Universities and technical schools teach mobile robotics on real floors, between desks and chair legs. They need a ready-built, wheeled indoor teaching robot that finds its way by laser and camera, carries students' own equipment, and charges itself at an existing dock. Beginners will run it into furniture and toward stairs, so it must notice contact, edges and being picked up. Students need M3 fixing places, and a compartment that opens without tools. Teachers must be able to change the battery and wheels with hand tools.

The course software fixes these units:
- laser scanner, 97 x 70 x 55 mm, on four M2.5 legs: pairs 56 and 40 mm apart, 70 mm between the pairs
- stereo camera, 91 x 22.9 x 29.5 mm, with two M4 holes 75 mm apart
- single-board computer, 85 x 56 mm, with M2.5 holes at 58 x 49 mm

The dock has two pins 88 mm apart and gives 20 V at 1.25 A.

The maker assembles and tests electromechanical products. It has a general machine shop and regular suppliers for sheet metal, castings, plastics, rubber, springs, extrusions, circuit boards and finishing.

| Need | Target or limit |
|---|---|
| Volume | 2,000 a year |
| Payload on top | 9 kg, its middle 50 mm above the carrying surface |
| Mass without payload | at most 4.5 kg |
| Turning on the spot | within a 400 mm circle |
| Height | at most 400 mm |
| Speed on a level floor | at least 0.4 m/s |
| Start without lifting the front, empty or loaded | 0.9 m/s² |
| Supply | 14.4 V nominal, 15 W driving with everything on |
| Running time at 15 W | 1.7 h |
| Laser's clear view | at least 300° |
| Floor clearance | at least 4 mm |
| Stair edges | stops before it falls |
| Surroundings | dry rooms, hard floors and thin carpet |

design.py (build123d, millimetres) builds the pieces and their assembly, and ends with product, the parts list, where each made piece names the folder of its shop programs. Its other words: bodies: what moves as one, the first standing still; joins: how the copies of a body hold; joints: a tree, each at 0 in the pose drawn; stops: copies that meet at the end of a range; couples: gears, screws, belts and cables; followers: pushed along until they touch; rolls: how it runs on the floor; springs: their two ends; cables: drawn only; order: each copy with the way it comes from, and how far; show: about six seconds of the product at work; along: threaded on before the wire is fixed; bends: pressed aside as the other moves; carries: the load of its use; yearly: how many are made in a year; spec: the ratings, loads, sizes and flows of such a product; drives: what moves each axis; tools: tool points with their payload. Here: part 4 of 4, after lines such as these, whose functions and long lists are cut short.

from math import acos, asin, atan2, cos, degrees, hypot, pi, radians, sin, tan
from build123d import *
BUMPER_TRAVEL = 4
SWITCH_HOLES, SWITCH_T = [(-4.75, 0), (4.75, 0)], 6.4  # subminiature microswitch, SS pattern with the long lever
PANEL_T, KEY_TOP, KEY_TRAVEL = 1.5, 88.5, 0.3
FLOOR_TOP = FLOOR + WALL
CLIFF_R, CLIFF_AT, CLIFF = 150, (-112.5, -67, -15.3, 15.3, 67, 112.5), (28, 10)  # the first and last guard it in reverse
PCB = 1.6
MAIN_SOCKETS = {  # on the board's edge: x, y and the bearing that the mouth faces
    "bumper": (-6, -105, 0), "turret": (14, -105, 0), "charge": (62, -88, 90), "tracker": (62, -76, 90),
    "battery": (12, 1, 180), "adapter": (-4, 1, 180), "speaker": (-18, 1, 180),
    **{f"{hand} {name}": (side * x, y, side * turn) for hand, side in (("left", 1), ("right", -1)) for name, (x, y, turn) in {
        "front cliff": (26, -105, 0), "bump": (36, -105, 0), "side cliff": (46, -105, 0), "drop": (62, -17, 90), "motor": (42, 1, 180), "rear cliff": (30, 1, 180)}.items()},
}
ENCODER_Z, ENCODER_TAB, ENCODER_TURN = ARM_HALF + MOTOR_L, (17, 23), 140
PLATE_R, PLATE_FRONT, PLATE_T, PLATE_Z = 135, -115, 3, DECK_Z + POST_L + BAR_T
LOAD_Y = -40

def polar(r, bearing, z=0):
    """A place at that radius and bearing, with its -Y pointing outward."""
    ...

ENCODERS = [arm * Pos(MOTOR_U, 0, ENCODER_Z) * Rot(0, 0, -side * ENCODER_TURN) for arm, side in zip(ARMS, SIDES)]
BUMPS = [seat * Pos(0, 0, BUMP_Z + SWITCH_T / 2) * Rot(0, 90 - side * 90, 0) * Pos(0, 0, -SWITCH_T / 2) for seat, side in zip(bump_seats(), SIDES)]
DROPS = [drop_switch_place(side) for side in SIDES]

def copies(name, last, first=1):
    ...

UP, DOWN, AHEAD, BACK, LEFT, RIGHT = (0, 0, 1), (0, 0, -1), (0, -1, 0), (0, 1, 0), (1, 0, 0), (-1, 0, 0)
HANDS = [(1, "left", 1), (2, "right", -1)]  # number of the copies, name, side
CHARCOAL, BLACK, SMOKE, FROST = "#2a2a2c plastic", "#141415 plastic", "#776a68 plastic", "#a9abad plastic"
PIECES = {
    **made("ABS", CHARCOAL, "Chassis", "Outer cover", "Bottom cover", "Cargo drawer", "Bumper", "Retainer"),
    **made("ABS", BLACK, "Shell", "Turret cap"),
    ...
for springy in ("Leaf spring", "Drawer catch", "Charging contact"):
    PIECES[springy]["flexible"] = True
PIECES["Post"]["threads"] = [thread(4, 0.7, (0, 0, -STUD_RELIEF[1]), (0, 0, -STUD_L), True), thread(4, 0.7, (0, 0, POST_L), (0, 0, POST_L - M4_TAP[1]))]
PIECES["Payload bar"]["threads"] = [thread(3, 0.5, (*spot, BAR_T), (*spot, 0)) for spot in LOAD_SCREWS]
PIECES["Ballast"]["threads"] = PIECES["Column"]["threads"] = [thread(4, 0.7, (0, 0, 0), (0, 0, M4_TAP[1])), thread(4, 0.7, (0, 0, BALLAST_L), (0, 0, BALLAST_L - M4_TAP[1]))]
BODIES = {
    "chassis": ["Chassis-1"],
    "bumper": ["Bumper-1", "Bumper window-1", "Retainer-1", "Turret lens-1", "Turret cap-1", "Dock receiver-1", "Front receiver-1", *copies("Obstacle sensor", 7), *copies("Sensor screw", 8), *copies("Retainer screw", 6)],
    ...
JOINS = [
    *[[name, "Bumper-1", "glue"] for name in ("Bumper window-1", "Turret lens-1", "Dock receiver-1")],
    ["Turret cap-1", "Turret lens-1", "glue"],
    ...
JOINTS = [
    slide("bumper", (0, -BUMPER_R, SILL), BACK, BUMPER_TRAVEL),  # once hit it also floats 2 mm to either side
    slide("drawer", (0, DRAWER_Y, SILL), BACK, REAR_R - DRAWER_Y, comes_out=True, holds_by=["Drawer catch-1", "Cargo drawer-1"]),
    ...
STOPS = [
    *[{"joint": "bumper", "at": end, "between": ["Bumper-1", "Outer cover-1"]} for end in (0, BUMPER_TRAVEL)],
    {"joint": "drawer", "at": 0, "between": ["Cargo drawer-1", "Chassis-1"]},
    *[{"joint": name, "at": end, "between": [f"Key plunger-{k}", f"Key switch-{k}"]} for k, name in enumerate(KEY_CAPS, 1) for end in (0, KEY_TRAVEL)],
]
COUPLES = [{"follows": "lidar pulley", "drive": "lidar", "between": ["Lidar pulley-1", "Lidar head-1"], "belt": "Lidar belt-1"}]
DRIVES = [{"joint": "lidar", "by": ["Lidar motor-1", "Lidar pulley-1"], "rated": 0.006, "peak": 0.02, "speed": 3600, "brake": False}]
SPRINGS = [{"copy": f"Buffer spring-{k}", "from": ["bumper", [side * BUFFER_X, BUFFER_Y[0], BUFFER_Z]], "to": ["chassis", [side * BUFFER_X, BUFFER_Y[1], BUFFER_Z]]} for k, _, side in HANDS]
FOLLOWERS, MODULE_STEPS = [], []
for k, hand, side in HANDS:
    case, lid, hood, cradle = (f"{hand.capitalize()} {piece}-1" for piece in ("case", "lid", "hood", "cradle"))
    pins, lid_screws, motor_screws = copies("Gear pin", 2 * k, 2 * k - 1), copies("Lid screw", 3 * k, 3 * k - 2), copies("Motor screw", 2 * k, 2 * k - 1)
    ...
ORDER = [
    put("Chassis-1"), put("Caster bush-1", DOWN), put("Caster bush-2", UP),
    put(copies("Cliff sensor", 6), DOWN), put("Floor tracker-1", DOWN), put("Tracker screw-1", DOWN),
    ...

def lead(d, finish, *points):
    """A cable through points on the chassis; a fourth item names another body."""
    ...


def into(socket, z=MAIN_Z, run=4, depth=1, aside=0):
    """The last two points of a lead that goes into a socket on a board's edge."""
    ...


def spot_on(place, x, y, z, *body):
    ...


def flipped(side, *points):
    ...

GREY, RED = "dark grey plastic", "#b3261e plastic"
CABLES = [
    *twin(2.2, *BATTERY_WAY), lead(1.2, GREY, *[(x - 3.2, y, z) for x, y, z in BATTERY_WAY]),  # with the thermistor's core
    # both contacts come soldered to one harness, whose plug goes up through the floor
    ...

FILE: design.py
for (_, hand, side), encoder, bump, drop in zip(HANDS, ENCODERS, BUMPS, DROPS):
    front, flank, rear = (polar(CLIFF_R, side * bearing, FLOOR_TOP + 2) for bearing in CLIFF_AT[3:])
    arm = f"{hand} arm"
    CABLES += [
        lead(3.5, GREY, spot_on(encoder, ENCODER_TAB[1] - 1, 0, PCB + 2.4, arm), spot_on(encoder, ENCODER_TAB[1] + 5, 0, PCB + 2.4, arm),
             *flipped(side, (143, -21, 64), (146, 4, 52), (146, 30, 51), (133, 44.5, 52), (105, 43.8, 54), (82, 43.8, 58), (62, 30, 65), (45, 17, 68)), *into(MAIN_SOCKETS[f"{hand} motor"])),
        lead(1.6, GREY, spot_on(front, 0, 0, 0), spot_on(front, 0, 0, 10), *flipped(side, (34, -134, 60), (27, -119, 67)), *into(MAIN_SOCKETS[f"{hand} front cliff"])),
        lead(1.6, GREY, spot_on(rear, 0, 0, 0), spot_on(rear, 0, 0, 6), *flipped(side, (135, 48, 42), (122, 44.8, 44), (105, 44, 44), (82, 44, 48), (70, 39, 52), (60, 31, 57), (44, 22, 62), (33, 14, 67)),
             *into(MAIN_SOCKETS[f"{hand} rear cliff"])),
        lead(1.6, GREY, spot_on(flank, -side * 10, 0, 0), spot_on(flank, -side * 10, 0, 2), *flipped(side, (131, -75, 38), (119, -91, 38), (104, -101, 39), (84, -106, 47), (68, -111, 60), (52, -115, 67)),
             *into(MAIN_SOCKETS[f"{hand} side cliff"], run=3)),
    ]
    for pin, finish, apart in ((-8.1, BLACK, -0.6), (0.7, RED, 0.6)):  # common and normally open
        CABLES += [
            lead(1, finish, spot_on(bump, pin, 6, SWITCH_T / 2), spot_on(bump, pin, 8.5, SWITCH_T / 2),
                 *flipped(side, (92, -103 + apart, 53), (70, -111 + apart, 67), (54, -115 + apart, 72), (40, -115 + apart, 70)), *into(MAIN_SOCKETS[f"{hand} bump"], run=3, aside=-side * apart)),
            lead(1, finish, spot_on(drop, pin, 6, SWITCH_T / 2), spot_on(drop, pin, 8.5, SWITCH_T / 2),
                 *flipped(side, (71, -19, 55 - 4 * apart), (73, -16 + apart, 61), (71.5, -17 + apart, 66.5)), *into(MAIN_SOCKETS[f"{hand} drop"], aside=side * apart)),
        ]

product = {
    "name": "Standard teaching robot",
    "yearly": 2000,
    "pieces": PIECES,
    "bodies": BODIES,
    "joins": JOINS,
    "joints": JOINTS,
    "stops": STOPS,
    "couples": COUPLES,
    "drives": DRIVES,
    "springs": SPRINGS,
    "followers": FOLLOWERS,
    "bends": [["Leaf spring-1", "Bumper-1"], *[[name, "Cargo drawer-1"] for name in copies("Drawer catch", 2)]],
    "rolls": {"along": list(AHEAD), "wheels": [["left wheel", "Tyre-1"], ["right wheel", "Tyre-2"], ["roller", "Caster roller-1"]]},
    "cables": CABLES,
    "order": ORDER,
    # Nothing stands behind the axle, so a load is screwed to the payload bar: there 9 kg, its middle 50 up, leaves the caster down to 1 m/s2
    "tools": [{"on": "Payload plate-1", "at": [0, LOAD_Y, PLATE_Z + PLATE_T], "payload_kg": 9}],
    "carries": [{"on": ["Payload plate-1"], "newtons": 88}],
    "show": [
        {"move": {"centre key": KEY_TRAVEL}, "seconds": 0.2},
        {"move": {"centre key": 0}, "light": True, "seconds": 0.2},
        {"move": {"roll": 400, "lidar": 1440}, "seconds": 2, "steady": True},
        {"move": {"bumper": BUMPER_TRAVEL, "lidar": 1800}, "seconds": 0.5},
        {"move": {"bumper": 0, "caster": 180, "lidar": 2160}, "seconds": 0.5},
        {"move": {"roll": 0, "lidar": 3600}, "seconds": 2, "steady": True},
        {"move": {"caster": 360, "lidar": 4320}, "seconds": 1},
    ],
    "spec": {"size": [339, 341, 351], "grams": 4000, "volts": 14.4, "watts": 15, "run_hours": 1.7},
}
